Hand-over note after my visit to an accident insurer that runs its own limb clinics.

They want an above-knee prosthetic leg with a microprocessor-controlled knee, for people going back to work on building sites and farms. The insurer owns the legs. When a wearer leaves the scheme, the leg gets a new socket and goes to someone else, so it must survive hard use and come apart for repair. They need 500 a year, each built to order.

**Wearer and use**
- Up to 125 kg, on stairs, ramps and rough ground, with repeated-load strength to ISO 22675.
- The knee holds back with 125 N m on the way down stairs and into a chair, and bends at least 105 degrees.
- Wearers kneel on hard floors and work in rain and mud.
- The ankle spares the stump: some cushioning at heel strike, and at least 10 degrees of twist each way.
- 40 hours on a full charge. They charge overnight.
- The wearer swaps the foot, boot and all, without tools, and the alignment must come back unchanged.

**Size and mass**
- The first wearer's sound knee axis is 498 mm above his sole.
- For trousers, at most 90 mm wide and 120 mm deep between knee and ankle.
- The foot goes into a boot 300 mm long and 100 mm wide inside.
- 3.9 kg complete, with socket and liner.

**Must fit the clinics' stock**
- Pyramid adapters: 14-degree taper, 16.5 mm across the top, on a dome of 25 mm radius, held by four M8 set screws with a 4 mm key.
- 30 mm shin tube.
- Four-hole plates: M6 on a 36 mm square.
- M36 x 1.5 socket thread.

**Money and making**
They will pay about 15,000 euros a leg, so it may cost us 6,000 to make. We are a precision machining shop. We can't lay up carbon laminate, and we have no grade 5 titanium.

---

**What the leg carries**

125 kg is 1230 N. The foot's worst moment is late stance, with all of it on the ball, which I place 135 mm ahead of the shin axis: 1230 x 0.135 = 166 N m at the ankle. The knee's worst case is 125 N m of braking. Kneeling puts about half the weight, 615 N, on the front of the knee.

**A knee that only brakes**

A motor holding 125 N m at a modest 90 degrees a second handles 196 W. One 18650 cell stores 3.6 V x 3.4 Ah = 12 W h, which over 40 hours is 0.3 W. So the knee doesn't drive. It brakes with oil, and the cell only moves valves and feeds the electronics. A friction brake would need no oil, but it wears and is hard to meter gently. A rotary vane would be shorter than a cylinder, but its square corners are hard to seal. A cylinder has round seals, which suits our lathes.

The rod is pinned to the knee head 26 mm from the axis. Its true lever arm is 18.8 mm with the knee straight, 25.9 at 40 degrees and 17.9 at 90. So 125 N m needs 6.7, 4.8 and 7.0 kN. On a 25 mm bore (491 mm2) that is 136, 98 and 142 bar, and a relief valve opens at 160. A 35 mm lever would lower the pressure but lengthen the 43 mm stroke by about 15 mm. That would push the frame down over the 15 mm of free shin tube where the strain gauge sits.

Two rotary valves meter bending and straightening separately. Their 12 mm gearmotors stand side by side behind the barrel, 18 mm apart, which keeps the shin slim. Oil enters each core from both sides and so doesn't jam it. What remains is the stem seal: some 6 N of drag at 3 mm radius is 0.018 N m, against the motor's rated 0.03 and peak 0.07. The seal drag is my guess and must be measured. A spring-backed piston below takes the oil that the rod displaces. Two nested springs under the main piston swing the shin forward, with 20 N when straight and 69 N fully bent. On long descents the oil heats, so a thermistor sits between the valves and the processor corrects for thin oil.

The head turns on a 14 mm hardened pin in two needle bearings, which swing more freely than plain bushes. At relief pressure the rod pushes with 7.9 kN, or 3.9 kN a bearing. That acts 7.6 mm outside the head and bends the hollow pin (229 mm3) with about 130 MPa. A magnet in the pin's end faces a sensor on the frame, so no cable crosses the knee. Rubber pads cushion both ends of travel. The metal stops stand at 3 degrees past straight and at 122.

Frame, head and cylinder are milled from 7075. At 500 a year, milling needs no tooling beyond fixtures, but it asks for inside corners that a cutter can reach: 5.5 mm radius in the frame's deep channel. The knee shield has two webs that stand directly on the frame, so kneeling bypasses its screws.

**Taking the boot off without losing the alignment**

Slackening a pyramid's set screws would free the foot, but it needs a key, and the alignment is easily lost. I add a separate coupler. A ground 30 mm plug stands in a close bore, one dowel lets it in one way only, and a sprung latch catches its stud. A thumb screw pulls the latch tight, and must be backed off four turns before it can be pressed. The pyramids stay untouched. Without grade 5 titanium they are hardened stainless 420, with a 3 mm root radius.

**Everything the ankle must do in little height**

Knee and coupler use 350 of the 498 mm. Separate springs for shock and twist would need more height, so one pegged rubber ring does both, at about 600 N/mm and 0.7 N m a degree. The shaft inside it slides 6 mm and turns 14 degrees each way in two fabric-lined bushes, 21.5 mm apart between centres. Late stance puts 166 / 0.0215 = 7.7 kN on each, or 39 MPa on 20 x 10 mm; the bushes are rated at 140. At a friction of 0.05 that is 770 N of drag, so the unit works at heel strike, where the brief asks for cushioning, and is stiff at push-off.

Carbon is the usual choice for the foot's springs. We can't make it, and buying it made to order would load every leg with a costly outside part. Two nested C-shaped leaves of 42CrMo4, 5 mm thick and 50 wide, leave the ankle rearward and curve down to the forefoot. At the back of the curve the lever is 180 mm: 221 N m over two sections of 208 mm3 is 530 MPa, or about 560 on the inside of the bend. Leaves of 7075 would yield at about 500. Steel tempered to a spring yields only near 900, but it is heavy, and its life under repeated load must still be worked out. A lengthwise slit lets each side of the foot give by itself.

**Tools only where they pay**

The cost aim settles the plastics. The shell halves, cheeks, shield and collar are seen and knocked, so they get moulds and draft, and the shell halves a wall of about 1.8 mm. The electronics cover and motor hood are hidden, so they are sintered in nylon without a mould. So is the socket, because each one fits a different limb. Bearings, bushes, seals, check valves and gearmotors are bought.

The main board and cell sit in front of the frame under a gasketed cover. Leads leave through grommets. Those to the valve motors hang in a slack loop, since the damper rocks by about 7 degrees. The charging lead alone has a larger plug, so its 5 V fits no other socket.

**Building it and getting back in**

The damper is built, filled and bled on the bench, pinned to the head, and goes into the frame with it. Boards, cell and cover follow, then cheeks, shell and shield. The springs are bolted to the sole leaf, the shock unit is clamped through their upper ends, and the foot slides toe first into its rubber shell. Coupler, knee and socket join last, at the pyramids. For service, the shield comes off with two screws, the shell with three and the cheeks with four. Then two clipped pins release the damper, once its leads are unplugged under the cover. A new wearer needs a new socket, liner and tube length.

**Check against the brief**

Three changes asked for below are not yet in the model: it still has the damper's upper pin in its old place, the leaves' old ends at the clamp and a charger set to 0.3 A.

- 125 N m: met from straight to 90 degrees, with at most 142 bar against the relief valve's 160. Beyond that it is missed: the lever nears dead centre, and the relief valve leaves about 70 N m at 110 degrees. Before release the damper's upper pin must move up and forward on the head, on a slightly longer lever, to carry 125 N m to 105 degrees; its place and the longer stroke have to be worked out.
- Bend: met, 120 degrees against 105.
- Twist: met, 14 degrees each way against 10. Cushioning: met at heel strike, but only 1 to 1.5 mm under full weight, because the ring is preloaded with 300 N and the bushes drag.
- Knee height: met, about 499 mm unloaded with the foot flat, set by a 47 mm tube.
- Shin: met, about 80 wide and 108 deep against 90 and 120.
- Boot: met, the foot is 272 long and 89 wide against 300 and 100.
- Clinic interfaces: met, with 14-degree pyramids 16.5 mm across on domes of 25 mm radius, M8 set screws, a 30 mm tube, M6 on 36 mm and M36 x 1.5. Repair: met for damper, boards and shells, which come out with screws and clips. Not shown for the shock housing and shin tube, which are glued: how to free them must be worked out.
- Foot change without tools: met, by thumb screw and latch. Repeatable alignment: to be tested.
- Mass: missed. I estimate 4.4 kg against 3.9; the three steel leaves alone are about 1.1 kg. Carbon is a fifth as dense, so leaves twice as thick would weigh 0.45 kg and bring the leg to about 3.75: will the insurer pay for bought ones, or take 4.4 plus what the stronger steel ends add?
- 40 hours: not shown, and to be tested. The cell allows 3.4 / 40 = 0.085 A on average, but the 3.3 V rail is laid out for 0.12 A, which would empty it in about 30 hours. The average draw, with the valve motors, must be worked out and kept below 0.085 A. Overnight charge: missed as drawn. At 0.3 A, eight hours would restore only 2.4 of 3.4 Ah. A full charge in eight hours takes 3.4 / 8 = 0.43 A, and the current tapers off at the end, so the charger must be set to 0.6 A, within the 1 A of its port and plug: 3.4 / 0.6 = 5.7 hours, which leaves over two for the taper.
- Rain, mud and kneeling: to be tested. The shell is open at the upper back, so the damper relies on its own seals.
- 125 kg and ISO 22675: missed as drawn, and to be tested once mended. The weak spot is where the springs are clamped at the ankle: I estimate 855 MPa against a limit near 900, and walking, which presses about a tenth harder than standing, makes it 940. Standing on one edge of the foot also loads one side of the slit far more than the other. Before release the leaves need wider or thicker ends at the clamp, at some cost in mass; their size and the slit's length must be worked out for the standard's loads, on one edge too.
- 6,000 euros: not costed; parts, machining hours and the moulds' share must be added up before release. Steel leaves, bought check valves and motors, and hidden covers without moulds serve it.

design.py (build123d, millimetres) builds the pieces and their assembly, and ends with product, the parts list, where each made piece names the folder of its shop programs. Its other words: bodies: what moves as one, the first standing still; joins: how the copies of a body hold; joints: a tree, each at 0 in the pose drawn; after: joints that move first; holds_by: the pair that keeps a setting, or hand, or load; stops: copies that meet at the end of a range; loops: pins that close a linkage; springs: their two ends; cables: drawn only; order: each copy with the way it comes from, and how far; show: about six seconds of the product at work; stands: false if it is held, hung or bolted down; mounted: what a wall, door or bench holds; comes_out: pulls right out; flexes: a piece that bends as the hinge; bends: pressed aside as the other moves; carries: the load of its use; yearly: how many are made in a year; spec: the ratings, loads, sizes and flows of such a product; turn: leaves its place by turning; drives: what moves each axis. Part 1 of 4:

FILE: design.py
"""Above-knee prosthetic leg, left: socket, hydraulic microprocessor knee, quick-change coupler, shock unit and spring foot."""

from collections import namedtuple
from functools import cache
from itertools import accumulate
from math import acos, atan2, cos, degrees, hypot, radians, sin, sqrt, tan

from build123d import *


X, Y, Z = Vector(1, 0, 0), Vector(0, 1, 0), Vector(0, 0, 1)
SIDES = (-1, 1)  # inner and outer side of the leg
CUT, COMMON = Mode.SUBTRACT, Mode.INTERSECT
# A hole: its mouth, way, diameter and full depth; thread length, reamed, countersink diameter, and its end ("point", "flat" or "through").
Bore = namedtuple("Bore", "at way d depth tap ream sink end", defaults=(0, False, 0, "point"))
PITCH = {2: 0.4, 2.5: 0.45, 3: 0.5, 4: 0.7, 5: 0.8, 6: 1, 8: 1.25}
DRILL_POINT, REAM_STOCK, REAM_RUNOUT = 140, 0.2, 0.6
SEAL_GROOVE, SEAL_DEPTH = 3.2, 2.15  # a 2.5 cord is squeezed 14%
SHIM_T = 0.3  # laminated shims are peeled until what is screwed tight on them also stands square


def rectangle(u0, u1, v0, v1, *radius):
    return [(u0, v0, *radius), (u1, v0, *radius), (u1, v1, *radius), (u0, v1, *radius)]


def square(width, *radius):
    return rectangle(-width / 2, width / 2, -width / 2, width / 2, *radius)


def groove(r, root, z, width=SEAL_GROOVE):
    return [(r, z), (root, z), (root, z + width), (r, z + width)]


# ---- Pose and alignment
KNEE_HEIGHT, SHIN_LEAN, FLEXION, FULL_FLEXION = 498, 4, 110, 120
OVERSTRETCH, OVERBEND = 3, 2  # past straight and past full flexion the bumpers give so far, and only then the head meets the frame
COUPLER_TILT, FOOT_TILT = 4, 1

# ---- Standard prosthetic pyramid and receiver; z counts from the centre of the dome
DOME_R, PYRAMID_FOOT, PYRAMID_TOP, PYRAMID_WIDTH, PYRAMID_D, PYRAMID_TAPER, PYRAMID_ROOT = 25, 22, 33.5, 16.5, 20, 14, 3
RECEIVER_BORE_R, RECEIVER_RIM_R, RECEIVER_R, SET_SCREW_Z, SET_SCREW_L, LONG_SCREW_L = 13.5, 15.6, 21.5, 29.3, 14, 16
FOUR_HOLE, SCALLOP_R = 36, 8  # standard four-hole face: M6 on a 36 mm square
FOUR_HOLES = [(sx * FOUR_HOLE / 2, sy * FOUR_HOLE / 2) for sx in SIDES for sy in SIDES]


def dome(r):
    return r, sqrt(DOME_R**2 - r**2)


def flank(z):
    """Half the pyramid's width at height z."""
    return PYRAMID_WIDTH / 2 - (PYRAMID_TOP - z) * tan(radians(PYRAMID_TAPER))


RIM_Z = dome(RECEIVER_RIM_R)[1]
PYRAMID_BLANK = [(0, PYRAMID_TOP), (PYRAMID_D / 2 - 0.5, PYRAMID_TOP), (PYRAMID_D / 2, PYRAMID_TOP - 0.5), dome(PYRAMID_D / 2)]
PYRAMID_CUTS = [[(s * flank(PYRAMID_FOOT), PYRAMID_FOOT, PYRAMID_ROOT), (s * DOME_R, PYRAMID_FOOT), (s * DOME_R, PYRAMID_TOP + 8), (s * flank(PYRAMID_TOP + 8), PYRAMID_TOP + 8)] for s in SIDES]
RECEIVER_SEAT = [dome(RECEIVER_BORE_R), (*dome(RECEIVER_RIM_R), DOME_R), (RECEIVER_R - 2, RIM_Z), (RECEIVER_R, 21)]
SET_SCREW_TIPS = [Rot(0, 0, a) * Pos(flank(SET_SCREW_Z), 0, SET_SCREW_Z) * Rot(0, 90 + PYRAMID_TAPER, 0) for a in range(0, 360, 90)]
SET_SCREW_HOLES = [Bore((tip * Pos(0, 0, 16)).position, -Plane(tip).z_dir, 8, 12.5, tap=12.5, end="through") for tip in SET_SCREW_TIPS]

# ---- Socket, anchor and upper receiver; z counts from the centre of the knee's dome
SOCKET_THREAD, SOCKET_PITCH = 36, 1.5  # standard M36 x 1.5 adapter thread
UPPER_R, UPPER_TOP, UPPER_FLATS, UPPER_THREAD = 25.5, 47, 44, (49.5, 66)
UPPER_RECEIVER = [*RECEIVER_SEAT, (RECEIVER_R, 30.5), (UPPER_R, 34.5), (UPPER_R, UPPER_TOP - 1), (UPPER_R - 1, UPPER_TOP), (16.9, UPPER_TOP), (16.9, UPPER_THREAD[0]), (SOCKET_THREAD / 2, UPPER_THREAD[0]),
                  (SOCKET_THREAD / 2, UPPER_THREAD[1] - 1), (17, UPPER_THREAD[1]), (RECEIVER_BORE_R, UPPER_THREAD[1])]
UPPER_PAD, PAD_SEAM, PAD_SEAM_DEPTH = rectangle(-11, 11, 35.5, 45.5, 3), rectangle(-13.2, 13.2, 33.3, 47.7, 5.2), 1
RING_CUT, RING_CUT_END, SOCKET_FOOT = 1, 5, 57  # a saw cut frees the back of the ring from the bonded spigot, so that its two jaws can close
ANCHOR_RING, ANCHOR_BLANK_R, ANCHOR_SEAT, ANCHOR_SPIGOT_R, ANCHOR_TOP, BOND_GROOVES = SOCKET_FOOT - RING_CUT, 29.5, (23.5, 59.5), 21, 77, (63, 70)
ANCHOR = [(SOCKET_THREAD / 2, UPPER_TOP), (ANCHOR_BLANK_R, UPPER_TOP), (ANCHOR_BLANK_R, ANCHOR_RING), (ANCHOR_SEAT[0], ANCHOR_RING), ANCHOR_SEAT, (ANCHOR_SPIGOT_R, ANCHOR_SEAT[1]),
          *(p for z in BOND_GROOVES for p in groove(ANCHOR_SPIGOT_R, 20.5, z, 3)), (ANCHOR_SPIGOT_R, ANCHOR_TOP - 0.5), (ANCHOR_SPIGOT_R - 0.5, ANCHOR_TOP), (SOCKET_THREAD / 2, ANCHOR_TOP)]
# The ring is slit through a lug at the back. Its M5 screw, at 6 N m, pinches the receiver's thread with 6 kN, which holds over 70 N m at any heading
PINCH_X, PINCH_Z, PINCH_SLIT, PINCH_LUG_X, PINCH_LUG_HALF = -22.5, (UPPER_TOP + ANCHOR_RING) / 2, 2, -27, 11
PINCH_SEAT = Bore((PINCH_X, -PINCH_LUG_HALF - 9, PINCH_Z), Y, 9.5, 9, end="flat")
ANCHOR_LOCK = Bore((0, -UPPER_R, PINCH_Z), Y, 4, 9.5, tap=9.5, end="through")
PINCH_HOLES = [Bore((PINCH_X, -PINCH_LUG_HALF, PINCH_Z), Y, 5.5, PINCH_LUG_HALF - PINCH_SLIT / 2, end="through"), Bore((PINCH_X, 0, PINCH_Z), Y, 5, 18, tap=18, end="through")]
LINER_WALL, LINER_PROUD, LINER_GAP, LIP_SQUEEZE, LINER_LIPS, LIP_W = 3, 12, 0.4, 0.3, (146, 158), 5  # two lips seal the room that the valve empties
FLANGE_R, SOCKET_FLOOR, SOCKET_PLUG_FOOT, SOCKET_PLUG_RELIEF = 29, ANCHOR_TOP + 3.5, ANCHOR_TOP - 9, ANCHOR_TOP - 2.5  # the plug seats on the anchor, shuts the socket in and keeps the suction
SOCKET_PLUG = [(0, SOCKET_FLOOR), (FLANGE_R - 0.5, SOCKET_FLOOR), (FLANGE_R, SOCKET_FLOOR - 0.5), (FLANGE_R, ANCHOR_TOP), (16.9, ANCHOR_TOP), (16.9, SOCKET_PLUG_RELIEF), (SOCKET_THREAD / 2, SOCKET_PLUG_RELIEF),
               (SOCKET_THREAD / 2, SOCKET_PLUG_FOOT + 1), (17, SOCKET_PLUG_FOOT), (14, SOCKET_PLUG_FOOT), (14, ANCHOR_TOP), (0, ANCHOR_TOP)]
SOCKET_PLUG_HOLES = [Bore((0, s * 16, SOCKET_FLOOR), -Z, 3, 2.5) for s in SIDES]
# z, back, front, half width. The socket's axis is set in flexion, and brings the middle of the brim to 7 ahead of the knee axis
SOCKET_ROWS = [(SOCKET_FOOT, -25.5, 25.5, 25.5), (62, -28, 32, 30), (69, -31, 40, 35), (90, -38, 54, 44), (130, -45, 63, 53), (200, -60, 68, 65), (270, -74, 70, 74), (360, -87, 67, 80)]
SOCKET_FLEXION = 5
SOCKET_WALLS = (5, 3.2, 2.6, 3.3, 3.3)  # from the fourth row up: thick at the anchor, and again at the brim
SOCKET_ROOM = [(SOCKET_FLOOR, -30.3, 38, 33), *((z, back + wall, front - wall, half - wall) for (z, back, front, half), wall in zip(SOCKET_ROWS[3:], SOCKET_WALLS))]
SOCKET_BRIM = [(-100, 280), (-45, 280, 60), (45, 335, 60), (100, 335)]  # y, z: high on the outer side
VALVE_AT, VALVE_D, VALVE_NECK, VALVE_BOSS_D, VALVE_PORT_D = (10, 49, 112), 16, 6, 23, 5  # on a boss outside the wall, clear of the liner

# ---- Knee head; origin on the knee axis, drawn straight. Hidden under the shell
PYRAMID_AT = (12.5, 0, 11)
LEVER, LEVER_ANGLE, LUG_R = 26, 50, 9
EYE = (-LEVER * sin(radians(LEVER_ANGLE)), LEVER * cos(radians(LEVER_ANGLE)))
HEAD_HALF, HEAD_TOP, HUB_R, HEAD_FRONT = 17, EYE[1] + LUG_R, 14, 30.5
FORK_X, FORK_FLOOR, FORK_HALF, EYE_HALF, FORK_GAP = -11, -9, 14.5, 9, 9.1
FLEXION_STOP, LEDGE_X = (LUG_R - LEVER * sin(radians(LEVER_ANGLE + FULL_FLEXION + more)) for more in (0, OVERBEND))
HEAD_SOLE = [(x, x * tan(radians(OVERSTRETCH)) - HUB_R / cos(radians(OVERSTRETCH)), r) for x, r in ((-HUB_R, 13), (23.5, 1))]
STOP_SIN, STOP_COS = sin(radians(FULL_FLEXION)), cos(radians(FULL_FLEXION))
HEAD_SIDE = [(HEAD_FRONT, HEAD_TOP), ((FLEXION_STOP + HEAD_TOP * STOP_SIN) / STOP_COS, HEAD_TOP, LUG_R), (-HUB_R, (-HUB_R * STOP_COS - FLEXION_STOP) / STOP_SIN, 5.5), *HEAD_SOLE, (27.5, 0, 30)]
STUB_D, STUB_PITCH, STUB_L = 20, 1.5, 11.5
KNEE_PIN_D, KNEE_PIN_HALF, KNEE_PIN_BORE, PIN_FLAT, PIN_FLAT_L = 14, 29.5, 9, 6.2, 10
DAMPER_PIN_D, DAMPER_PIN_BORE, PIN_PROUD, CLIP_PLAY = 10, 4, 2.7, 0.1
CLIP_GROOVE_R, CLIP_R, CLIP_T = 3.5, 7, 0.9  # DIN 6799, size 7
WASHER_D, WASHER_BORE, WASHER_T, WASHER_SEAT, WASHER_SEAT_D = 25, 18.6, 1.5, 0.5, 25.2
PIVOT_CORD, DISC_D, DISC_T = 1.8, 24, 0.3  # a greased ring in each washer and a disc on each cheek keep water out of the needles
PYRAMID_SEAT, STUB_HOLLOW = HEAD_TOP + SHIM_T - PYRAMID_AT[2], 13
KNEE_PYRAMID = [*PYRAMID_BLANK, (*dome(HEAD_HALF), DOME_R), (HEAD_HALF, PYRAMID_SEAT), (8.9, PYRAMID_SEAT), (8.9, PYRAMID_SEAT - 2.5), (STUB_D / 2, PYRAMID_SEAT - 2.5), (STUB_D / 2, PYRAMID_SEAT - STUB_L + 1), (STUB_D / 2 - 1, PYRAMID_SEAT - STUB_L), (0, PYRAMID_SEAT - STUB_L)]
STUB_BORE = Bore((0, 0, PYRAMID_SEAT - STUB_L), Z, STUB_HOLLOW, STUB_L + 1)
PIN_LOCK = Bore((0, 0, -HUB_R), Z, 5, 9, tap=9, end="through")
STUB_LOCK = Bore((HEAD_FRONT, 0, HEAD_TOP - 7), -X, 4, 10.5, tap=10.5, end="through")
HEAD_HOLES = [Bore((0, HEAD_HALF, 0), -Y, KNEE_PIN_D, 2 * HEAD_HALF, ream=True, end="through"), Bore((EYE[0], HEAD_HALF, EYE[1]), -Y, DAMPER_PIN_D, 2 * HEAD_HALF, ream=True, end="through")]
STUB_HOLE_DEPTH, STUB_THREAD_L = 15, 12.5
KNEE_PIN_R, DAMPER_PIN_R = (KNEE_PIN_D - 0.005) / 2, DAMPER_PIN_D / 2 - 0.015  # the knee pin is ground to h6
PIN_HOLLOW, CUP_SEAT_FOOT = 8.7, KNEE_PIN_HALF - 8
KNEE_PIN = [(KNEE_PIN_BORE / 2, CUP_SEAT_FOOT), (PIN_HOLLOW / 2, CUP_SEAT_FOOT), (PIN_HOLLOW / 2, -KNEE_PIN_HALF), (KNEE_PIN_R - 0.6, -KNEE_PIN_HALF), (KNEE_PIN_R, -KNEE_PIN_HALF + 1), (KNEE_PIN_R, KNEE_PIN_HALF - 1), (KNEE_PIN_R - 0.6, KNEE_PIN_HALF), (KNEE_PIN_BORE / 2, KNEE_PIN_HALF)]
PIN_END = [*groove(DAMPER_PIN_R, CLIP_GROOVE_R, CLIP_PLAY, CLIP_T + 0.1), (DAMPER_PIN_R, PIN_PROUD - 0.9), (DAMPER_PIN_R - 0.4, PIN_PROUD), (DAMPER_PIN_BORE / 2, PIN_PROUD)]  # from the fork's outer face
THRUST_WASHER = rectangle(WASHER_BORE / 2, WASHER_D / 2, 0, WASHER_T)
MAGNET_D, MAGNET_SEAT, MAGNET_L, CUP_L = 6, 6.1, 3, 8.5
CUP_R = KNEE_PIN_BORE / 2 - 0.02  # the cup slips in down to the bore's step and is bonded: the hard wall round it is the needles' race
MAGNET_CUP = [(0, -CUP_L), (4.1, -CUP_L), (CUP_R, -CUP_L + 0.8), (CUP_R, 0), (MAGNET_SEAT / 2, 0), (MAGNET_SEAT / 2, -MAGNET_L), (0, -MAGNET_L)]

# ---- Frame; origin on the knee axis. Hidden under the shell
CHANNEL_HALF, WALL_HALF, CHEEK_HALF, CLAMP_HALF = 18.1, 23, 30.1, 19
WEB_X, FACE_X, BAY_DEPTH, BRIDGE_X = 12.5, 17.5, 2, 27
# The extension bumper stands 0.8 proud of a land: it gives 0.4 under the 50 N m of stance, and lets the head down on the land only beyond 110 N m
BUMPER_T, BUMPER_FLOOR, LAND_X, LAND_HALF, LEDGE_TOP, LEDGE_END = 4, -16.2, 11.5, 13.9, -21.5, -28.5  # fully bent, the head stops on a ledge
BUMPER_SEAT_X = FLEXION_STOP + BUMPER_T
CHEEK_END, WALL_END, CHANNEL_END, SLOT_END, CLAMP_TOP, FRAME_END = -21, -183.5, -182, -204.5, -208, -240
LOW_PIVOT, LOW_FORK_HALF, LOW_FORK_END = (-6, -191), 20.5, -200  # the lower fork reaches out under the side walls, and takes their load to the clamp
DAMPER_PIN, LOWER_DAMPER_PIN = ([(r, s * (fork + z)) for s in SIDES for r, z in PIN_END[::s]] for fork in (FORK_HALF, LOW_FORK_HALF))
TUBE_D, TUBE_WALL = 30, 2  # standard 30 mm shin tube
EAR_X, EAR_HALF, SLIT = -29, 8.5, 3
FRAME_SIDE = [(-15, 15, 14.5), (10, 15, 12), (BRIDGE_X, -6, 8), (BRIDGE_X, -24, 3), (FACE_X, -32, 9), (FACE_X, FRAME_END), (EAR_X, FRAME_END, 3), (EAR_X, -214, 4), (-21, -204, 9), (-21, -182, 20), (-12, -155, 40), (-11, -35, 30), (-15, -10, 20)]
CHANNEL, DEEP_CHANNEL = ([(-CHANNEL_HALF, *top), (-CHANNEL_HALF, CHANNEL_END, 5.5), (-FORK_GAP, CHANNEL_END), (-FORK_GAP, SLOT_END, 5.5), (FORK_GAP, SLOT_END, 5.5), (FORK_GAP, CHANNEL_END), (CHANNEL_HALF, CHANNEL_END, 5.5), (CHANNEL_HALF, *top)] for top in ((30,), (LEDGE_END, 5.5)))
BUMPER_SEAT = [(-CHANNEL_HALF, 30), *((s * CHANNEL_HALF, LEDGE_TOP, 3.1) for s in SIDES), (CHANNEL_HALF, 30)]
WALL_POCKET, WALL_POCKET_DEPTH = rectangle(-6, 11, -147, -78, 5.5), 2.4
BARREL_RELIEF, RELIEF_DEPTH = rectangle(-6, 6, -120, -43, 5.5), 1
HEAD_WAY_HALF = [(LAND_HALF, -HUB_R), (LAND_HALF, -HUB_R - 2.2, 2.05), (CHANNEL_HALF, -HUB_R - 2.2, 2.05), (CHANNEL_HALF, 30)]
HEAD_WAY = [*HEAD_WAY_HALF, *((-y, *rest) for y, *rest in HEAD_WAY_HALF[::-1])]
BUMPER_POCKET = [(-CHANNEL_HALF, 0), *((s * CHANNEL_HALF, BUMPER_FLOOR, 2.05) for s in SIDES), (CHANNEL_HALF, 0)]
FRAME_STEPS, SLIT_TOP = ((CHEEK_END, WALL_HALF), (WALL_END, LOW_FORK_HALF), (LOW_FORK_END, CLAMP_HALF)), CLAMP_TOP - 3
CLAMP_EAR = [(0, -EAR_HALF), (0, EAR_HALF), (EAR_X - 1, EAR_HALF), (EAR_X - 1, -EAR_HALF)]
BEARING_D, BEARING_L, BEARING_SEAT, NEEDLE_CIRCLE = 20, 12, 19.97, 14.03  # needle bearing HK1412: its seat in light alloy is 20 R6, and its needles then stand on 14 F8
CLAMP_SCREWS = [(-23.5, -221), (-23.5, -233)]
CHEEK_SCREWS, CHEEK_PEG = [(-3, -51), (8, -52.5)], (21, -13)
SHELL_PEGS, PEG_D = [(-3, -72), (-5, -173)], 3
SHIELD_SCREWS = [(-12, -37), (12, -37)]
RIM_SCREW_Y, RIM_SCREWS_Z, RIM_LUG_HALF = 22, (-127, -171.5), 26  # beside the main board the cover is screwed to lugs of the frame
RIM_LUGS = [rectangle(11.5, 30, z - 4.5, z + 4.5, 2) for z in RIM_SCREWS_Z]
RIM_SCREWS = [(s * RIM_SCREW_Y, z) for z in RIM_SCREWS_Z for s in SIDES]
WEB_SCREWS = [(-15, -48), (15, -48), (-15, -106), (15, -106), (0, -187)]
COVER_SCREWS = WEB_SCREWS + RIM_SCREWS
ANGLE_SCREWS, ANGLE_SPACER, ANGLE_BOARD_T = [(13.5, -4), (-3, -15.5)], 2.5, 1
ANGLE_BOARD = [(-8, 8, 3), (10, 8, 3), (17, 0, 3), (17, -12, 3), (12, -28, 2), (-8, -28, 2)]
ANGLE_SOCKET = (4, -25)
BOARD_Z, BOARD_W, BOARD_L, BOARD_T = -149, 34, 64, 1.2
MAIN_OUTLINE = rectangle(-BOARD_W / 2, BOARD_W / 2, -BOARD_L / 2, BOARD_L / 2, 4)
BOARD_SCREWS = [(sy * 13.5, sz * 28) for sy in SIDES for sz in SIDES]
BAY_HALF = [(9, -44.5, 3), (9, -126, 3), (17.5, -126, 3), (17.5, -172, 3), (9, -172, 3), (9, -181, 3)]
BAY = [*BAY_HALF, *((-y, z, r) for y, z, r in BAY_HALF[::-1])]
FRAME_HOLES = [
    Bore((0, CHEEK_HALF, 0), -Y, BEARING_SEAT, 2 * CHEEK_HALF, ream=True, end="through"),
    Bore((LOW_PIVOT[0], LOW_FORK_HALF, LOW_PIVOT[1]), -Y, DAMPER_PIN_D, 2 * LOW_FORK_HALF, ream=True, end="through"),
    *(Bore((x, s * WALL_HALF, z), -s * Y, 3, 6, tap=6, end="through") for x, z in CHEEK_SCREWS for s in SIDES),
    *(Bore((x, s * WALL_HALF, z), -s * Y, PEG_D + 0.1, 6, end="through") for x, z in SHELL_PEGS for s in SIDES),
    *(Bore((CHEEK_PEG[0], s * CHEEK_HALF, CHEEK_PEG[1]), -s * Y, PEG_D + 0.1, 5) for s in SIDES),
    *(Bore((x, CHEEK_HALF, z), -Y, 2, 7, tap=5.5) for x, z in ANGLE_SCREWS),
    *(Bore((FACE_X, y, z), -X, 3.4, 6, end="through") for y, z in SHIELD_SCREWS),
    *(Bore((FACE_X, y, z), -X, 2.5, 6, tap=6, end="through") for y, z in WEB_SCREWS),
    *(Bore((FACE_X, y, z), -X, 2.5, 8, tap=6) for y, z in RIM_SCREWS),
    *(Bore((FACE_X, y, BOARD_Z + z), -X, 2, 6, tap=6, end="through") for y, z in BOARD_SCREWS),
]
CLAMP_HOLES = [*(Bore((x, EAR_HALF, z), -Y, 5.5, EAR_HALF, end="through") for x, z in CLAMP_SCREWS), *(Bore((x, -EAR_HALF, z), Y, 5, EAR_HALF, tap=EAR_HALF, end="through") for x, z in CLAMP_SCREWS)]
EXTENSION_PAD, FLEXION_PAD = (11, 32, 3), (6.5, 2 * FORK_HALF, BUMPER_T)

# ---- Electrics
CELL_D, CELL_L, CELL_X, CELL_END = 18.4, 68, 26, -113  # protected 18650 cell
CELL_PAD, CRADLES, CRADLE_L = (12, CELL_L - 5, 2), (CELL_END, CELL_END + CELL_L), 8  # the pad presses the cell into a cradle of the cover at each end
GASKET_T, GASKET_SQUEEZE, GASKET_HOLE, COVER_FOOT_D, COVER_WALL, COVER_FLOOR = 2, 0.7, 5, 4.8, 1.6, 2.5  # soft closed-cell silicone sponge, squeezed 35%
COVER_X = FACE_X + GASKET_T - GASKET_SQUEEZE
COVER_HALF = [(21, -42, 4), (21, -112), (23, -122), (23, -177, 6), (10, -192, 4)]
COVER_OUTLINE = [*COVER_HALF, *((-y, *rest) for y, *rest in COVER_HALF[::-1])]
COVER_ROWS = [(-41, 37, 10), (-114, 37, 10), (-121, 34, 18.5), (-132, 34, 18.5), (-136, 26.5, 19.5), (-160, 26.5, 19.5), (-193, 24.5, 12)]  # z, front, half width of the front
COVER_SHOULDER = (21, 26)
WINDOW_SIDE = [(9, -44.5, 2), (9, -112, 2), (17.5, -112, 2), (17.5, -129), (18.5, -131.5), (18.5, -167), (17.5, -169.5), (17.5, -181.5, 4)]
GASKET_SIDE = [(22, -41.5, 4), (23, -116), *((y, z + dz, 2) for z in RIM_SCREWS_Z for y, dz in ((23.5, 7), (26.6, 3), (26.6, -3), (23.5, -7))), (11, -192.5, 4)]
GASKET_WINDOW, GASKET_OUTLINE = ([*half, *((-y, *rest) for y, *rest in half[::-1])] for half in (WINDOW_SIDE, GASKET_SIDE))
SOCKET_ROWS_Z, BOARD_CORES = (-136, -146.5, -155, -163.5), (6, 4, 2, 2)  # side sockets of the main board; the last is on the inner side only
LEAD_EXITS = [*((s, z) for z in SOCKET_ROWS_Z[:-1] for s in SIDES), (-1, SOCKET_ROWS_Z[-1])]
SOCKET_H, SOCKET_DEPTH, PLUG_OUT, SOCKET_INSET = 2.9, 4.25, 2, 1  # JST SH: the plug stands 2 out of its socket
GH_W, GH_L, GH_H = 5.75, 6.35, 4.25  # JST GH with its plug, for the charging lead alone: its 5 V fit no other socket
LEAD_X, LEAD_D = FACE_X + BOARD_T + SOCKET_H / 2, 1.6
VENT_AT, VENT_HOLE, VENT_D, VENT_T = (COVER_ROWS[4][1], -3.5, -152), 3, 8, 0.3  # lets the beeper out, and keeps water out
NOTCH_W, GROMMET_W, GROMMET_L, GROMMET_Y = 3, 3.4, 2.5, 22.2
CHARGE_AT, CHARGE_D, CHARGE_L = (0, SOCKET_ROWS_Z[2]), 10, 13  # the port stands on the frame, and the shell comes off over it
CHARGE_SEAT = Bore((CHARGE_AT[0], WALL_HALF, CHARGE_AT[1]), -Y, CHARGE_D + 0.1, 1, end="flat")
SHAKER_AT = (1, -158)
# The strain gauge is bonded round the shin tube, two grids in front and two behind. The damper's force closes within the frame and never gets there
GAUGE_Z, GAUGE_L, GAUGE_D = FRAME_END - 4.5, 6, 33

# ---- Damper; origin on its lower pivot, z along the rod. Hidden in the shell
BORE_D, ROD_D, BARREL_R, BARREL_FOOT, BARREL_TOP = 25, 10, 16, 14, 138
RESERVOIR_TOP, CHAMBER_FOOT, CAP_THREAD_D, GLAND_THREAD_D, THREAD_L, THREAD_RUNOUT = 46, 56.5, 27, 28, 8.5, 1.5
GLAND_SEAT_D, GLAND_SEAT_FOOT = 26, 115.5  # wider than the bore, so that no seal is drawn over the edge of the rod side's port
GALLERY_X, VALVE_X, VALVE_Y, LOBE_R = -15.5, -27, 9, 4.5
BLOCK_R, BLOCK_FOOT, BLOCK_TOP, BLOCK_BACK = 8, 38, 68, -36.5
OUTLET_Z, INLET_Z, ROD_PORT_Z, PASSAGE_D, PLUG_L = 43.5, 58, 119, 4, 4
SLEEVE_D, SLEEVE_FOOT, SLEEVE_TOP, CORE_D, PORT_D = 10, 49, 64.8, 6, 3
STEM_SEAT_D = 10.45  # squeezes the stem seal by a tenth, which the motor turns easily
CHECK_D, CHECK_FOOT, CHECK_L, EXPANDED = 4.5, 47, 7, 0.09  # the plugs and the rod side's check valve are expanded in their holes
REFILL_X, REFILL_D, RELIEF_X, RELIEF_D, INSERT_PITCH, INSERT_L, LEAD_IN = 6.5, 10, -7, 8, 1, 9, 0.45  # refill and relief valve, screwed into the floor of the chamber
MOUNT_R, MOUNT_TOP, MOTOR_D, MOTOR_L, NOSE_D, NOSE_PITCH, NOSE_L = 7, 80, 12, 28, 8, 0.75, 3
MOUNT_SCREWS, TONGUE, COUPLER_FOOT, COUPLER_TOP = [VALVE_X - 3.5, VALVE_X + 3.5], 2, 70, 76.5
HOOD_R, HOOD_TOP, HOOD_FLOOR, HOOD_WELL, MOTOR_LEAD_Z = 7.3, MOUNT_TOP + MOTOR_L + 1.5, 3, 5.8, MOUNT_TOP + MOTOR_L - 3
SLIDING_R, SEAL_ROOT_R = BORE_D / 2 - 0.05, BORE_D / 2 - SEAL_DEPTH
# Each eye runs on a fabric-lined bush between two O-rings: 18 MPa at the 60 N m of walking, 44 MPa at the rated 125 N m
BUSH_D, BUSH_L, BUSH_OVERSIZE, EYE_CORD, OIL_BAR = 12, 15, 0.04, 1.2, 160
PROBE_D, PROBE_L = 3, 10  # a thermistor between the two valves, where the oil is heated
PROBE_HOLE = Bore((VALVE_X, 0, BLOCK_FOOT), Z, PROBE_D + 0.1, PROBE_L)
CROSS_DRILLINGS = [  # flexion valve on the inner side, extension valve on the outer
    Bore((BLOCK_BACK, -VALVE_Y, INLET_Z), X, PASSAGE_D, -BLOCK_BACK - 4),
    Bore((BLOCK_BACK, VALVE_Y, INLET_Z), X, PASSAGE_D, GALLERY_X - BLOCK_BACK + 1),
    *(Bore((BLOCK_BACK, s * VALVE_Y, OUTLET_Z), X, PASSAGE_D, -BLOCK_BACK - 4, end="through") for s in SIDES),
]
TO_GALLERY = Vector(GALLERY_X, VALVE_Y).normalized()
PORT_WAY = (TO_GALLERY - Z).normalized()
ROD_PORT = Bore(TO_GALLERY * GLAND_SEAT_D / 2 + Z * ROD_PORT_Z - PORT_WAY * 2, PORT_WAY, PASSAGE_D, 8.8)  # slants down from the bore's mouth into the gallery
BLEED_DEPTH = 28
GALLERY = [Bore((GALLERY_X, VALVE_Y, BARREL_TOP), -Z, 5, BLEED_DEPTH, tap=6.5), Bore((GALLERY_X, VALVE_Y, BARREL_TOP - BLEED_DEPTH), -Z, PASSAGE_D, BARREL_TOP - BLEED_DEPTH - INLET_Z)]
CHECK_MOUTH = (GALLERY_X, VALVE_Y, BARREL_FOOT)
CHECK_HOLES = [Bore(CHECK_MOUTH, Z, 6, 10, tap=7.5), Bore(CHECK_MOUTH, Z, CHECK_D, CHECK_FOOT + CHECK_L - BARREL_FOOT, end="flat"), Bore(CHECK_MOUTH, Z, 3.5, INLET_Z - BARREL_FOOT)]
VALVE_HOLES = [Bore((VALVE_X, s * VALVE_Y, BLOCK_TOP), -Z, d, BLOCK_TOP - floor, **how) for s in SIDES
               for d, floor, how in ((8, OUTLET_Z, {}), (SLEEVE_D, SLEEVE_FOOT, dict(ream=True, end="flat")), (STEM_SEAT_D, SLEEVE_TOP, dict(sink=11.2, end="flat")))]
MOUNT_TAPS = [Bore((x, 0, BLOCK_TOP), -Z, 3, 10, tap=8) for x in MOUNT_SCREWS]
MOUNT_HOLES = [*(Bore((x, 0, MOUNT_TOP), -Z, 3.4, MOUNT_TOP - BLOCK_TOP, end="through") for x in MOUNT_SCREWS), *(Bore((VALVE_X, s * VALVE_Y, MOUNT_TOP), -Z, 4.2, MOUNT_TOP - BLOCK_TOP, end="through") for s in SIDES)]
NOSE_THREAD_L, CHAMBER_L = 4.5, 10.5
GLAND_FOOT, GLAND_THREAD, GLAND_TOP, GLAND_SEAL_Z, ROD_SEAL_Z, WIPER_Z, ROD_BUSH = 122, 130, 142, 123, 132, 138, (12, 8)
GLAND_R, GLAND_LAND_R = GLAND_SEAT_D / 2 - 0.015, ROD_D / 2 + 0.05  # the gland fits its seat closely, so that the oil can't press its seal into the gap
GLAND = [(ROD_BUSH[0] / 2, GLAND_FOOT), (GLAND_R - 0.4, GLAND_FOOT), (GLAND_R, GLAND_FOOT + 0.4), *groove(GLAND_R, GLAND_SEAT_D / 2 - SEAL_DEPTH, GLAND_SEAL_Z), (GLAND_R, GLAND_THREAD), (13.3, GLAND_THREAD), (GLAND_THREAD_D / 2, GLAND_THREAD + 0.7),
         *groove(GLAND_THREAD_D / 2, 13.2, BARREL_TOP - 2, 2)[:3], (15.2, BARREL_TOP), (15.2, GLAND_TOP - 0.5), (14.7, GLAND_TOP), (GLAND_LAND_R, GLAND_TOP), *groove(GLAND_LAND_R, 6.25, WIPER_Z, 2)[::-1],
         *groove(GLAND_LAND_R, ROD_D / 2 + SEAL_DEPTH, ROD_SEAL_Z)[::-1], (GLAND_LAND_R, GLAND_FOOT + ROD_BUSH[1]), (ROD_BUSH[0] / 2, GLAND_FOOT + ROD_BUSH[1])]
SPANNER_HOLES = [Bore((0, s * 11, GLAND_TOP), -Z, 3, 2.5) for s in SIDES]
CAP_TOP, CAP_SEAT, CAP_FLANGE, CAP_FLANGE_R, CAP_BALL_R, SPRING_SEAT_R = 22, BARREL_FOOT - SHIM_T, 11, 14.5, 12.5, 8.5
EYE_R, VENT_WAY = 8.5, Vector(-1, 0, -1).normalized()
CAP_EYE = rectangle(-EYE_R, EYE_R, -EYE_HALF, EYE_HALF, 1)
END_CAP = [(0, BARREL_FOOT), (SPRING_SEAT_R, BARREL_FOOT), (SPRING_SEAT_R, CAP_TOP), (12.8, CAP_TOP), (CAP_THREAD_D / 2, CAP_TOP - 0.7), *groove(CAP_THREAD_D / 2, 12.7, CAP_SEAT, 2)[:0:-1], (CAP_FLANGE_R, CAP_SEAT), (CAP_FLANGE_R, CAP_FLANGE + 0.5), (CAP_FLANGE_R - 0.5, CAP_FLANGE), (CAP_BALL_R, CAP_FLANGE), (CAP_BALL_R, 0), (sqrt(CAP_BALL_R**2 - EYE_R**2), -EYE_R, CAP_BALL_R), (0, -EYE_R)]
CAP_HOLES = [Bore((0, EYE_HALF, 0), -Y, BUSH_D, 2 * EYE_HALF, ream=True, end="through"), Bore((-7, 0, BARREL_FOOT), VENT_WAY, 1.5, 5.2, end="through")]
FLOAT_L, FLOAT_NOSE, FLOAT_POCKET, FLOAT_SEAL_Z, FLOAT_Z = 7.6, 10.7, 5, 2.6, 26.5  # fully bent, 2.1 cm3 are left for the oil to expand: over 100 K
FLOAT = [(0, FLOAT_POCKET), (SPRING_SEAT_R, FLOAT_POCKET), (SPRING_SEAT_R, 0), (SLIDING_R - 0.4, 0), (SLIDING_R, 0.4), *groove(SLIDING_R, SEAL_ROOT_R, FLOAT_SEAL_Z), (SLIDING_R, FLOAT_L - 0.6), (SLIDING_R - 0.6, FLOAT_L), (4, FLOAT_L), (4, FLOAT_NOSE), (0, FLOAT_NOSE)]
FLOAT_SPRING = dict(wire=1.6, outer=16, active_coils=4.5, free_length=32, fitted_length=FLOAT_Z + FLOAT_POCKET - BARREL_FOOT)
SLEEVE_R, CORE_R, SLEEVE_FLOOR = SLEEVE_D / 2 + 0.018, CORE_D / 2 - 0.015, SLEEVE_FOOT + 1.5
CORE_FOOT, TONGUE_HALF, TONGUE_ROOT = SLEEVE_FLOOR + 0.1, TONGUE / 2 - 0.015, COUPLER_FOOT - 0.1
SLEEVE = [(2, SLEEVE_FOOT), (SLEEVE_R - 0.4, SLEEVE_FOOT), (SLEEVE_R, SLEEVE_FOOT + 0.8), *groove(SLEEVE_R, 4.1, INLET_Z - PASSAGE_D / 2, PASSAGE_D), (SLEEVE_R, SLEEVE_TOP), (CORE_D / 2, SLEEVE_TOP), (CORE_D / 2, SLEEVE_FLOOR), (2, SLEEVE_FLOOR)]
CORE_TOP, DRAIN_Z, DRAIN_D = COUPLER_FOOT + 2.4, 63, 1  # a groove drains what leaks up the core, and keeps pressure off the stem seal
CORE = [(0, CORE_FOOT), (CORE_R - 0.15, CORE_FOOT), (CORE_R, CORE_FOOT + 0.15), *groove(CORE_R, 2.6, DRAIN_Z - DRAIN_D / 2, DRAIN_D), (CORE_R, BLOCK_TOP - 0.1), (2, BLOCK_TOP - 0.1), (2, CORE_TOP), (0, CORE_TOP)]
CORE_BORES = [Bore((0, 0, CORE_FOOT), Z, d, top - CORE_FOOT) for d, top in ((PASSAGE_D, INLET_Z + 2), (2, DRAIN_Z + 1))]
DRAIN_HOLE = Bore((CORE_R, 0, DRAIN_Z), -X, 0.8, CORE_R, end="through")
SLEEVE_PORT, CORE_PORT = (Bore((r, 0, INLET_Z), -X, PORT_D, 2 * r, end="through") for r in (SLEEVE_R, CORE_R))  # oil enters from both sides, so the core bears no side load
# A pin in the sleeve and a notch in the core's foot stop it open and shut; the processor counts the encoder from the shut stop
VALVE_TURN, HOME_PIN_D, HOME_PIN_L, HOME_Z, HOME_TOP = 90, 1.5, 4, 51.7, 52.8
HOME_WAY = X.rotate(Axis.Z, VALVE_TURN / 2)
HOME_HOLE = Bore(HOME_WAY * SLEEVE_R + Z * HOME_Z, -HOME_WAY, HOME_PIN_D, 3, end="through")
HOME_APEX = -(HOME_PIN_D / 2 + 0.05) / HOME_WAY.Y
HOME_NOTCH = [(HOME_APEX, 0), *((HOME_APEX + 9 * HOME_WAY.X, s * 9 * HOME_WAY.Y) for s in SIDES)]
METER_W, METER_R, METER_ANGLE = 0.4, 2.6, -22  # a saw cut trails each port, and meters the stance over the last 20 degrees before it shuts
METER_WAYS = [X.rotate(Axis.Z, METER_ANGLE + a) for a in (0, 180)]
VALVE_COUPLER, COUPLER_SLOT = [(0, COUPLER_FOOT), (3.25, COUPLER_FOOT), (3.25, COUPLER_TOP), (0, COUPLER_TOP)], 2.6
# Rod, piston and eye count from the centre of the eye
EYE_FOOT, PISTON_TOP, PISTON_FOOT, ROD_TOP, ROD_R = -21, -88, -104, -9.5, ROD_D / 2 - 0.01
# The rod's flat nose is screwed tight on the floor of the eye's hole, and bears the thrust there: 180 MPa when the relief valve opens
ROD_THREAD, ROD_PITCH, ROD_NOSE_R, ROD_NOSE_FOOT, ROD_NECK = 9, 1, 3.85, -12.5, (-22, 1.5)
PISTON_SEAL_Z, BAND_Z, BAND_L, ROD_LEAD = -102, -97.6, 4, 1.5  # the rod's lead-in takes the gland's seals unharmed
ROD = [(0, PISTON_FOOT), (3.2, PISTON_FOOT), (4, PISTON_FOOT + 0.8), *groove(4, 3.15, PISTON_TOP - 2, 2)[:3], (ROD_R, PISTON_TOP), (ROD_R, ROD_NECK[0] - ROD_LEAD),
       *groove(ROD_THREAD / 2, ROD_NOSE_R, *ROD_NECK), (ROD_THREAD / 2, ROD_NOSE_FOOT - 0.65), (ROD_NOSE_R, ROD_NOSE_FOOT), (ROD_NOSE_R, ROD_TOP - 0.1), (ROD_NOSE_R - 0.1, ROD_TOP), (0, ROD_TOP)]
PISTON = [(4, PISTON_FOOT), (SLIDING_R - 0.4, PISTON_FOOT), (SLIDING_R, PISTON_FOOT + 0.4), *groove(SLIDING_R, SEAL_ROOT_R, PISTON_SEAL_Z), *groove(SLIDING_R, 11, BAND_Z, BAND_L), (SLIDING_R, PISTON_TOP - 0.4), (SLIDING_R - 0.4, PISTON_TOP), (4, PISTON_TOP)]
# The extension assist, two nested springs under the piston, swings the shin forward and holds it straight: 20 N then, 69 N when fully bent
ASSIST_SEAT, ASSIST_TOP, ASSIST_ROOM = CHAMBER_FOOT - 1, PISTON_TOP - 3, (11.8, 18.6)
ROD_EYE = [(EYE_R, EYE_R, EYE_R - 0.1), (-EYE_R, EYE_R, EYE_R - 0.1), (-EYE_R, -6, 10), (-7, EYE_FOOT), (7, EYE_FOOT), (EYE_R, -6, 10)]
EYE_HOLES = [Bore((0, EYE_HALF, 0), -Y, BUSH_D, 2 * EYE_HALF, ream=True, end="through"), Bore((0, 0, EYE_FOOT), Z, ROD_THREAD - ROD_PITCH, ROD_TOP - EYE_FOOT, end="flat")]
EYE_THREAD_END = ROD_TOP - 1.6 * ROD_PITCH

# ---- Shell, cheeks and knee shield
SHELL_WALL, SHELL_END, CROWN, SHUT_OFF = 1.8, -252, 1, 3
# z; front facet (x, half width); flute (x, y, depth); rear crease (x, y); calf facet (x, half width)
SHELL_ROWS = [
    (-30, 40.5, 22, 20, 35.5, 0.1, -16, 36, -42, 22),
    (-62, 41.5, 21, 16, 37, 0.1, -18, 37.5, -51, 20),
    (-82, 43, 20, 12, 38.5, 0.1, -20, 39, -58, 18),
    (-119, 41, 19, 12, 38.5, 0.3, -20, 39.5, -65, 15),
    (-132, 39.3, 18.4, 16, 36.6, 0.9, -19.5, 38.8, -65, 14),
    (-150, 36.5, 17.5, 19.5, 34, 1.3, -18, 37, -59.5, 13),
    (-172, 32.8, 16.5, 21.5, 30.5, 1.3, -16, 34, -47.5, 12),
    (-197, 28.5, 14.5, 21.5, 25.5, 1, -14, 31, -38, 11),
    (-211, 26, 13.5, 20.5, 23, 0.6, -13, 29.5, -35, 11),
    (-221, 24.3, 12.5, 19, 21.5, 0.2, -12, 28.5, -39, 11),
    (-242, 20.6, 11, 15.5, 19, 0.1, -10.5, 26, -36, 11),
    (-256, 15.5, 9, 11, 16, 0.1, -10, 21, -23, 8),
]
CHEEK_RIM = [(-15.5, -37), (41, -45), (39.5, -12), (36, 7), (27.5, 21.5), (6, 22), (-14, 25), (-24, 17.5), (-28, 4.5), (-17.5, -24.5)]
CHEEK_SHOULDER, CHEEK_TOP, CHEEK_WALL, PANEL_DEPTH = 35, 39.5, 2, 1
CHEEK_BEVELS = [3, 4, 4.5, 5, 4.5, 5, 5.5, 4.5, 4, 3.5]
CHEEK_PANEL = [(-4, -32.5), (32, -37.5), (22.5, -9), (7.5, 11.5), (-10.5, 10.5), (-14.5, 4.5), (-8, -9)]
CHEEK_TAB, LEAD_NOTCH = [(-8, -37), (13, -40), (13, -57, 4), (-8, -57, 4)], [(1, -43), (7, -43), (7, -34), (1, -34)]

SHELL_SIDE = [(60, -47.9), (-15, -37.3), (-21, -43.5), (-26.5, -60), (-38, -81), (-52, -99.5), (-75, -127), (-75, SHELL_END - 0.5), (60, SHELL_END - 0.5)]
SHELL_SCREWS, SHELL_BOSS_D, SHELL_SEAT = [(-56.5, -127), (31.3, -141), (-29.5, -196)], 7, 3  # from the outer side
SHIELD_T, SHIELD_FACET = 2.5, 14
SHIELD_ROWS = [(30, 33.1, 28), (3, 45.1, 40.4), (-12, 46.3, 42.9), (-38, 47.1, 44.1), (-66, 46.9, 44.1)]  # z, x of the facet, x of the wings
# The wearer kneels on two webs, which stand on the frame between head and cheeks; cross ribs span them, clear of the head
SHIELD_WEB_Y, SHIELD_WEB_Z, SHIELD_RIBS, RIB_ROOT, RIB_DRAFT = 20.5, (-40, 21), (15, 8, 1, -6, -13, -20, -28.5, -37), 1.9, 0.6
WEB_RELIEF = [(0, 40), (40, 40), (32, 24), (16, 6), (BRIDGE_X - 1, -20), (BRIDGE_X - 1, -22), (32, -30), (32, -60), (0, -60)]
RIB_RELIEF = [(0, 40), (38, 40), (29.5, 4), (29, -16.5), (BRIDGE_X, -17.5), (BRIDGE_X, -23), (33, -26), (33, -60), (0, -60)]
SHIELD_WING = 29
SHIELD_OUTLINE = [(-18, 25, 3), (18, 25, 3), (SHIELD_WING, 18, 4), (SHIELD_WING, -57, 4), (18, -62, 4), (-18, -62, 4), (-SHIELD_WING, -57, 4), (-SHIELD_WING, 18, 4)]

# ---- Tube adapter and quick-change coupler; z counts from the centre of the coupler's dome
COUPLER_Z, TUBE_FOOT, SPIGOT_R, SPIGOT_BORE_R, SPIGOT_TOP = -295, 40, TUBE_D / 2 - TUBE_WALL - 0.06, 10.5, 64
SPIGOT_ROOT, NECK_RING_R = 1, 16.2
TUBE_L = CLAMP_TOP - COUPLER_Z - TUBE_FOOT
TUBE = [(TUBE_D / 2 - TUBE_WALL + SPIGOT_ROOT, 0), (TUBE_D / 2 - 0.02, 0), (TUBE_D / 2 - 0.02, TUBE_L - 0.6), (TUBE_D / 2 - 0.6, TUBE_L), (TUBE_D / 2 - TUBE_WALL, TUBE_L), (TUBE_D / 2 - TUBE_WALL, SPIGOT_ROOT)]
TUBE_RECEIVER = [*RECEIVER_SEAT, (RECEIVER_R, 31), *groove(NECK_RING_R, 15.6, 36, 1), (NECK_RING_R, TUBE_FOOT), (SPIGOT_R + SPIGOT_ROOT, TUBE_FOOT), (SPIGOT_R, TUBE_FOOT + SPIGOT_ROOT, SPIGOT_ROOT),
                 (SPIGOT_R, SPIGOT_TOP - 0.5), (SPIGOT_R - 0.5, SPIGOT_TOP), (11.75, SPIGOT_TOP), (SPIGOT_BORE_R, 46), (SPIGOT_BORE_R, 35), (RECEIVER_BORE_R, 33.5)]
BODY_TOP, BODY_FOOT, BODY_W, BODY_CORNER, PLATE_TOP, TOWER_R = 13.5, -13.5, 57, 10, -3.5, 20
BODY_RELIEF_FLOOR, BODY_RELIEF = -7.5, [(TOWER_R, -8, 3.1), (36, -24), (36, 24), (TOWER_R, 8, 3.1)]  # the plate is thinned between its screws
PLUG_R, PLUG_PLAY, PLUG_FOOT, PLUG_FLANGE_R = 15, 0.03, -7, 17.5
STUD_NECK_R, STUD_HEAD_R, STUD_RIM, STUD_END, STUD_WEDGE = 3, 5, -13.35, -17.5, 10  # the latch wedges on the head's flat cone and draws the plug down on its flange
STUD_NECK = STUD_RIM + (STUD_HEAD_R - STUD_NECK_R) * tan(radians(STUD_WEDGE))
PLUG_SHANK_R = PLUG_R - PLUG_PLAY / 2
COUPLER_PLUG = [*PYRAMID_BLANK, (*dome(PLUG_FLANGE_R), DOME_R), (PLUG_FLANGE_R, BODY_TOP), (PLUG_SHANK_R, BODY_TOP), (PLUG_SHANK_R, PLUG_FOOT + 1), (PLUG_R - 0.6, PLUG_FOOT), (STUD_NECK_R, PLUG_FOOT), (STUD_NECK_R, STUD_NECK),
                (STUD_HEAD_R, STUD_RIM), (STUD_HEAD_R, STUD_RIM - 1.2), (STUD_NECK_R - 0.7, STUD_END), (0, STUD_END)]
# The bore alone centres the plug. One dowel, half sunk in the bore's wall, keys it; its groove is deeper than it needs, and bears only sideways
DOWEL_Y, DOWEL_D, DOWEL_L, DOWEL_PRESS, DOWEL_PLAY, DOWEL_RELIEF, PLUG_FLOOR = 14.7, 6, 16, 0.03, 0.06, 0.2, PLUG_FOOT - 0.2
PLUG_GROOVE = Bore((0, DOWEL_Y - DOWEL_RELIEF, PLUG_FOOT), Z, DOWEL_D + DOWEL_PLAY, 10.5, end="flat")
PLUG_HOLLOWS = [Bore((X * 9.4).rotate(Axis.Z, a) + Z * PLUG_FOOT, Z, 7, 22) for a in (-28, 34, 146, 208, 270)]
LATCH_T, LATCH_W, LATCH_TRAVEL, LATCH_TAIL, LATCH_ROOM, LATCH_FOOT = 3, 14, 3, -19, 3.08, BODY_FOOT + 0.05
LUG_X, LUG_FRONT, LUG_FOOT = 29.2, 34.2, -21
LATCH_WAY = [*((LATCH_TAIL - LATCH_TRAVEL - 0.5, s * (LATCH_W / 2 + 0.1), 2.2) for s in SIDES), *((40, s * (LATCH_W / 2 + 0.1)) for s in SIDES[::-1])]
LATCH_PLAN = rectangle(LATCH_TAIL, LUG_FRONT, -LATCH_W / 2, LATCH_W / 2, 2)
LATCH_PIN_X, LATCH_PIN_D, LATCH_TAKE_UP, SPRING_NOTCH = 17.5, 3, 0.6, (3.3, -10)
LATCH_SPRING = dict(wire=0.4, outer=3, active_coils=14, free_length=17, fitted_length=SPRING_NOTCH[1] - LATCH_WAY[0][0])
CATCH_R = STUD_HEAD_R + 0.3
CATCH_X = CATCH_R - STUD_NECK_R - 0.3  # the hole's edge lies in the stud's neck, and the stud's nose pushes it aside on the way in
RAMP_X, RAMP_D, RAMP_DEPTH = -2.4, 20, 0.45
BODY_HOLES = [*(Bore((x, y, BODY_FOOT), Z, 6, PLATE_TOP - BODY_FOOT, tap=PLATE_TOP - BODY_FOOT, end="through") for x, y in FOUR_HOLES), Bore((0, 0, BODY_FOOT), Z, 11, 8, end="through"),
              Bore((0, DOWEL_Y, BODY_FOOT), Z, DOWEL_D - DOWEL_PRESS, DOWEL_L + 0.5, ream=True), Bore((LATCH_PIN_X, 0, BODY_FOOT), Z, LATCH_PIN_D - DOWEL_PRESS, 10, ream=True)]
# The button is a thumb screw. Screwed against the plate, it draws the latch tight and blocks it; only when backed off four turns can it be pressed
BUTTON_D, BUTTON_Z, BUTTON_NECK, BUTTON_HEAD, BUTTON_L, BUTTON_HEAD_D, UNLOCK = 5, -16.2, 7.4, 8.7, 12.2, 11, 4 * 360
BUTTON = [(0, 0), (1.9, 0), (BUTTON_D / 2, 0.6), *groove(BUTTON_D / 2, 1.95, BUTTON_NECK, BUTTON_HEAD - BUTTON_NECK)[:3], (BUTTON_HEAD_D / 2, BUTTON_HEAD), (BUTTON_HEAD_D / 2, BUTTON_L - 1), (BUTTON_HEAD_D / 2 - 1, BUTTON_L), (0, BUTTON_L)]
UNSCREWED = 11 * 360
LATCH_HOLE = Bore((LUG_FRONT, 0, BUTTON_Z), -X, BUTTON_D, LUG_FRONT - LUG_X, tap=LUG_FRONT - LUG_X, end="through")
COLLAR_ROWS = [(-9.5, 64, 17), (6.5, 70, 21), (8, 70, 21), (14, 63, 19), (16.5, 44, 18)]  # z, width, corner radius
COLLAR_HOLE = 36
FOOT_Z, PLATE_W, PLATE_CORNER, PLATE_T, PLATE_BLANK_R = -54.5, 52, 8, 4.5, 33.6
PLATE_FACE = BODY_FOOT - FOOT_Z
PLATE_RECEIVER = [*RECEIVER_SEAT, (RECEIVER_R, PLATE_FACE - PLATE_T), (PLATE_BLANK_R, PLATE_FACE - PLATE_T), (PLATE_BLANK_R, PLATE_FACE), (RECEIVER_BORE_R, PLATE_FACE)]
PLATE_HOLES = [Bore((x, y, PLATE_FACE - PLATE_T), Z, 6.6, PLATE_T, sink=13.44, end="through") for x, y in FOUR_HOLES]
PLATE_NOTCHES, PLATE_NOTCH_DEPTH = [rectangle(-11, 11, s * (PLATE_W / 2 - 3), s * 40, 3.2) for s in SIDES], 0.8

# ---- Shock and torsion unit
SHOCK_TRAVEL, TWIST = 6, 14
TONGUE_W, TONGUE_TOP, LEAF_T = 41, -2.5, 5
TONGUE_FOOT = TONGUE_TOP - 2 * LEAF_T
# The piston carries the foot's pyramid. It slides and turns in two fabric-lined bushes, above and below the springs' tongues, as far apart as
# the housing allows. 1230 N on the ball of the foot is 7.7 kN and 39 MPa on each, and at a friction of 0.05 meets 770 N of drag
SHAFT_D, SHAFT_ROOT, PISTON_HEAD_R, CEILING, GUIDE_FOOT = 20, 2, 18.5, 15.5, -25.5
SHAFT_R, GUIDE_TOP = SHAFT_D / 2 - 0.015, CEILING - SHOCK_TRAVEL
SHOCK_PISTON = [*PYRAMID_BLANK, (*dome(PISTON_HEAD_R), DOME_R), (PISTON_HEAD_R, CEILING), (SHAFT_R + SHAFT_ROOT, CEILING), (SHAFT_R, CEILING - SHAFT_ROOT, -SHAFT_ROOT), (SHAFT_R, GUIDE_FOOT + 0.8), (SHAFT_R - 0.4, GUIDE_FOOT), (0, GUIDE_FOOT)]
SHOCK_BUSH_D, SHOCK_BUSH_L, SHOCK_BUSHES, SHOCK_BUSH_R = 22, 10, (-23.3, -1.8), SHAFT_D / 2 + 0.015
SHOCK_BUSH = [(SHOCK_BUSH_R, 0), *(((SHOCK_BUSH_D + BUSH_OVERSIZE) / 2, z) for z in (0, SHOCK_BUSH_L)), (SHOCK_BUSH_R + 0.4, SHOCK_BUSH_L), (SHOCK_BUSH_R, SHOCK_BUSH_L - 0.4)]
GUIDE_THREAD, GUIDE_PITCH, GUIDE_BOSS_R, GUIDE_FLANGE_R, RING_FOOT, GUIDE_LIP, SCRAPER_CORD = 28, 1, 13, 20.95, 1.5, (10.3, GUIDE_FOOT + 0.6), 1.2
GUIDE_NOSE_R, GUIDE_NOSE_TOP = 12.7, -22
GUIDE_SLEEVE = [(GUIDE_LIP[0], GUIDE_FOOT), (GUIDE_NOSE_R - 1, GUIDE_FOOT), (GUIDE_NOSE_R, GUIDE_FOOT + 1), (GUIDE_NOSE_R, GUIDE_NOSE_TOP), (GUIDE_THREAD / 2, GUIDE_NOSE_TOP + 0.8),
                (GUIDE_THREAD / 2, TONGUE_TOP), (GUIDE_FLANGE_R, TONGUE_TOP), (GUIDE_FLANGE_R, RING_FOOT), (GUIDE_BOSS_R, RING_FOOT),
                (GUIDE_BOSS_R, GUIDE_TOP), (SHOCK_BUSH_D / 2 + 1, GUIDE_TOP), (SHOCK_BUSH_D / 2, GUIDE_TOP - 1), (SHOCK_BUSH_D / 2, GUIDE_LIP[1]), GUIDE_LIP]
# A flat, hardened cross pin runs in two windows of the sleeve: it keeps the piston in and ends the twist, and the tongues shut it in.
# Its tips taper by the angle of twist, and so meet the windows face on: 50 N m bends it with 150 MPa, and presses there with 220
STOP_PIN_W, STOP_PIN_T, STOP_PIN_L, STOP_PIN_TIP, STOP_PIN_Z, STOP_PIN_PLAY = 8, 4, 26, 6, -5, 0.1
STOP_SECTION, STOP_SLOT = (rectangle(-w / 2, w / 2, STOP_PIN_Z - t / 2, STOP_PIN_Z + t / 2, t / 2 - 0.01) for w, t in ((STOP_PIN_W + play, STOP_PIN_T + play) for play in (0, STOP_PIN_PLAY)))
STOP_WAIST = STOP_PIN_TIP / 2 + STOP_PIN_L / 2 * tan(radians(TWIST))
STOP_PLAN = [(s * x, s * y) for s in SIDES for x, y in ((STOP_WAIST, 0), (STOP_PIN_TIP / 2, STOP_PIN_L / 2), (-STOP_PIN_TIP / 2, STOP_PIN_L / 2))]
WINDOW_HALF, WINDOW_CORNER = STOP_WAIST * cos(radians(TWIST)), 1.6
WINDOW = rectangle(-WINDOW_HALF, WINDOW_HALF, STOP_PIN_Z - STOP_PIN_T / 2 - SHOCK_TRAVEL - 0.3, STOP_PIN_Z + STOP_PIN_T / 2)
SHAFT_HOLLOW = Bore((0, 0, GUIDE_FOOT), Z, 10, 40)
RING_D, RING_BORE, RING_PRELOAD, RING_LIP_R = 35, 27, 0.5, 20.8  # about 600 N a mm and 0.7 N m a degree; its lip covers the housing's mouth
RING_TOP, RING_PEG_D, RING_PEG_L = CEILING + RING_PRELOAD, 3, 2
SHOCK_RING = [(RING_BORE / 2, RING_FOOT), (RING_D / 2, RING_FOOT), (RING_D / 2, RING_TOP - 1.5), (RING_LIP_R - 1, 12.3), (RING_LIP_R - 1, 10.5), (RING_LIP_R, 10.5), (RING_LIP_R, 13), (PISTON_HEAD_R - 0.2, RING_TOP), (RING_BORE / 2, RING_TOP)]
RING_PEGS = [(X * 15.2).rotate(Axis.Z, a) for a in range(15, 360, 30)]
PISTON_PEG_HOLES, GUIDE_PEG_HOLES = ([Bore(peg + Z * z, way, RING_PEG_D, RING_PEG_L, end="flat") for peg in RING_PEGS] for z, way in ((CEILING, Z), (RING_FOOT, -Z)))
KEY_X, KEY_D, KEY_L = 17.3, 3, 12  # a dowel squares the sleeve to the foot
KEY_HOLE = Bore((KEY_X, 0, RING_FOOT), -Z, KEY_D - DOWEL_PRESS, RING_FOOT - TONGUE_TOP, ream=True, end="through")
NUT_R, NUT_FOOT, NUT_FLATS = 18.5, -20.5, 34  # a hexagon, its thread greased, tightened to 280 N m with a socket, on tongues that have zinc flake but no paint; the sleeve ends just below the skirt
CLAMP_NUT = [(GUIDE_THREAD / 2, NUT_FOOT), (NUT_R - 2, NUT_FOOT), (NUT_R, NUT_FOOT + 4), (NUT_R, TONGUE_FOOT - 0.5), (NUT_R - 0.5, TONGUE_FOOT), (GUIDE_THREAD / 2, TONGUE_FOOT)]  # its corners are chamfered for the inner C-spring's bend
HOUSING_R, HOUSING_BORE_R, HOUSING_FOOT, HOUSING_TOP = 22.5, 21, -24, 11.5
HOUSING = [(HOUSING_BORE_R, HOUSING_FOOT), (HOUSING_R, HOUSING_FOOT), (HOUSING_R, HOUSING_TOP - 1), (HOUSING_R - 1, HOUSING_TOP), (HOUSING_BORE_R, HOUSING_TOP)]
SKIRT_POINT, SKIRT_FRONT, SKIRT_BACK = (-3, -23), 15, 48  # lowest point of the skirt, and its slopes to the front and the back
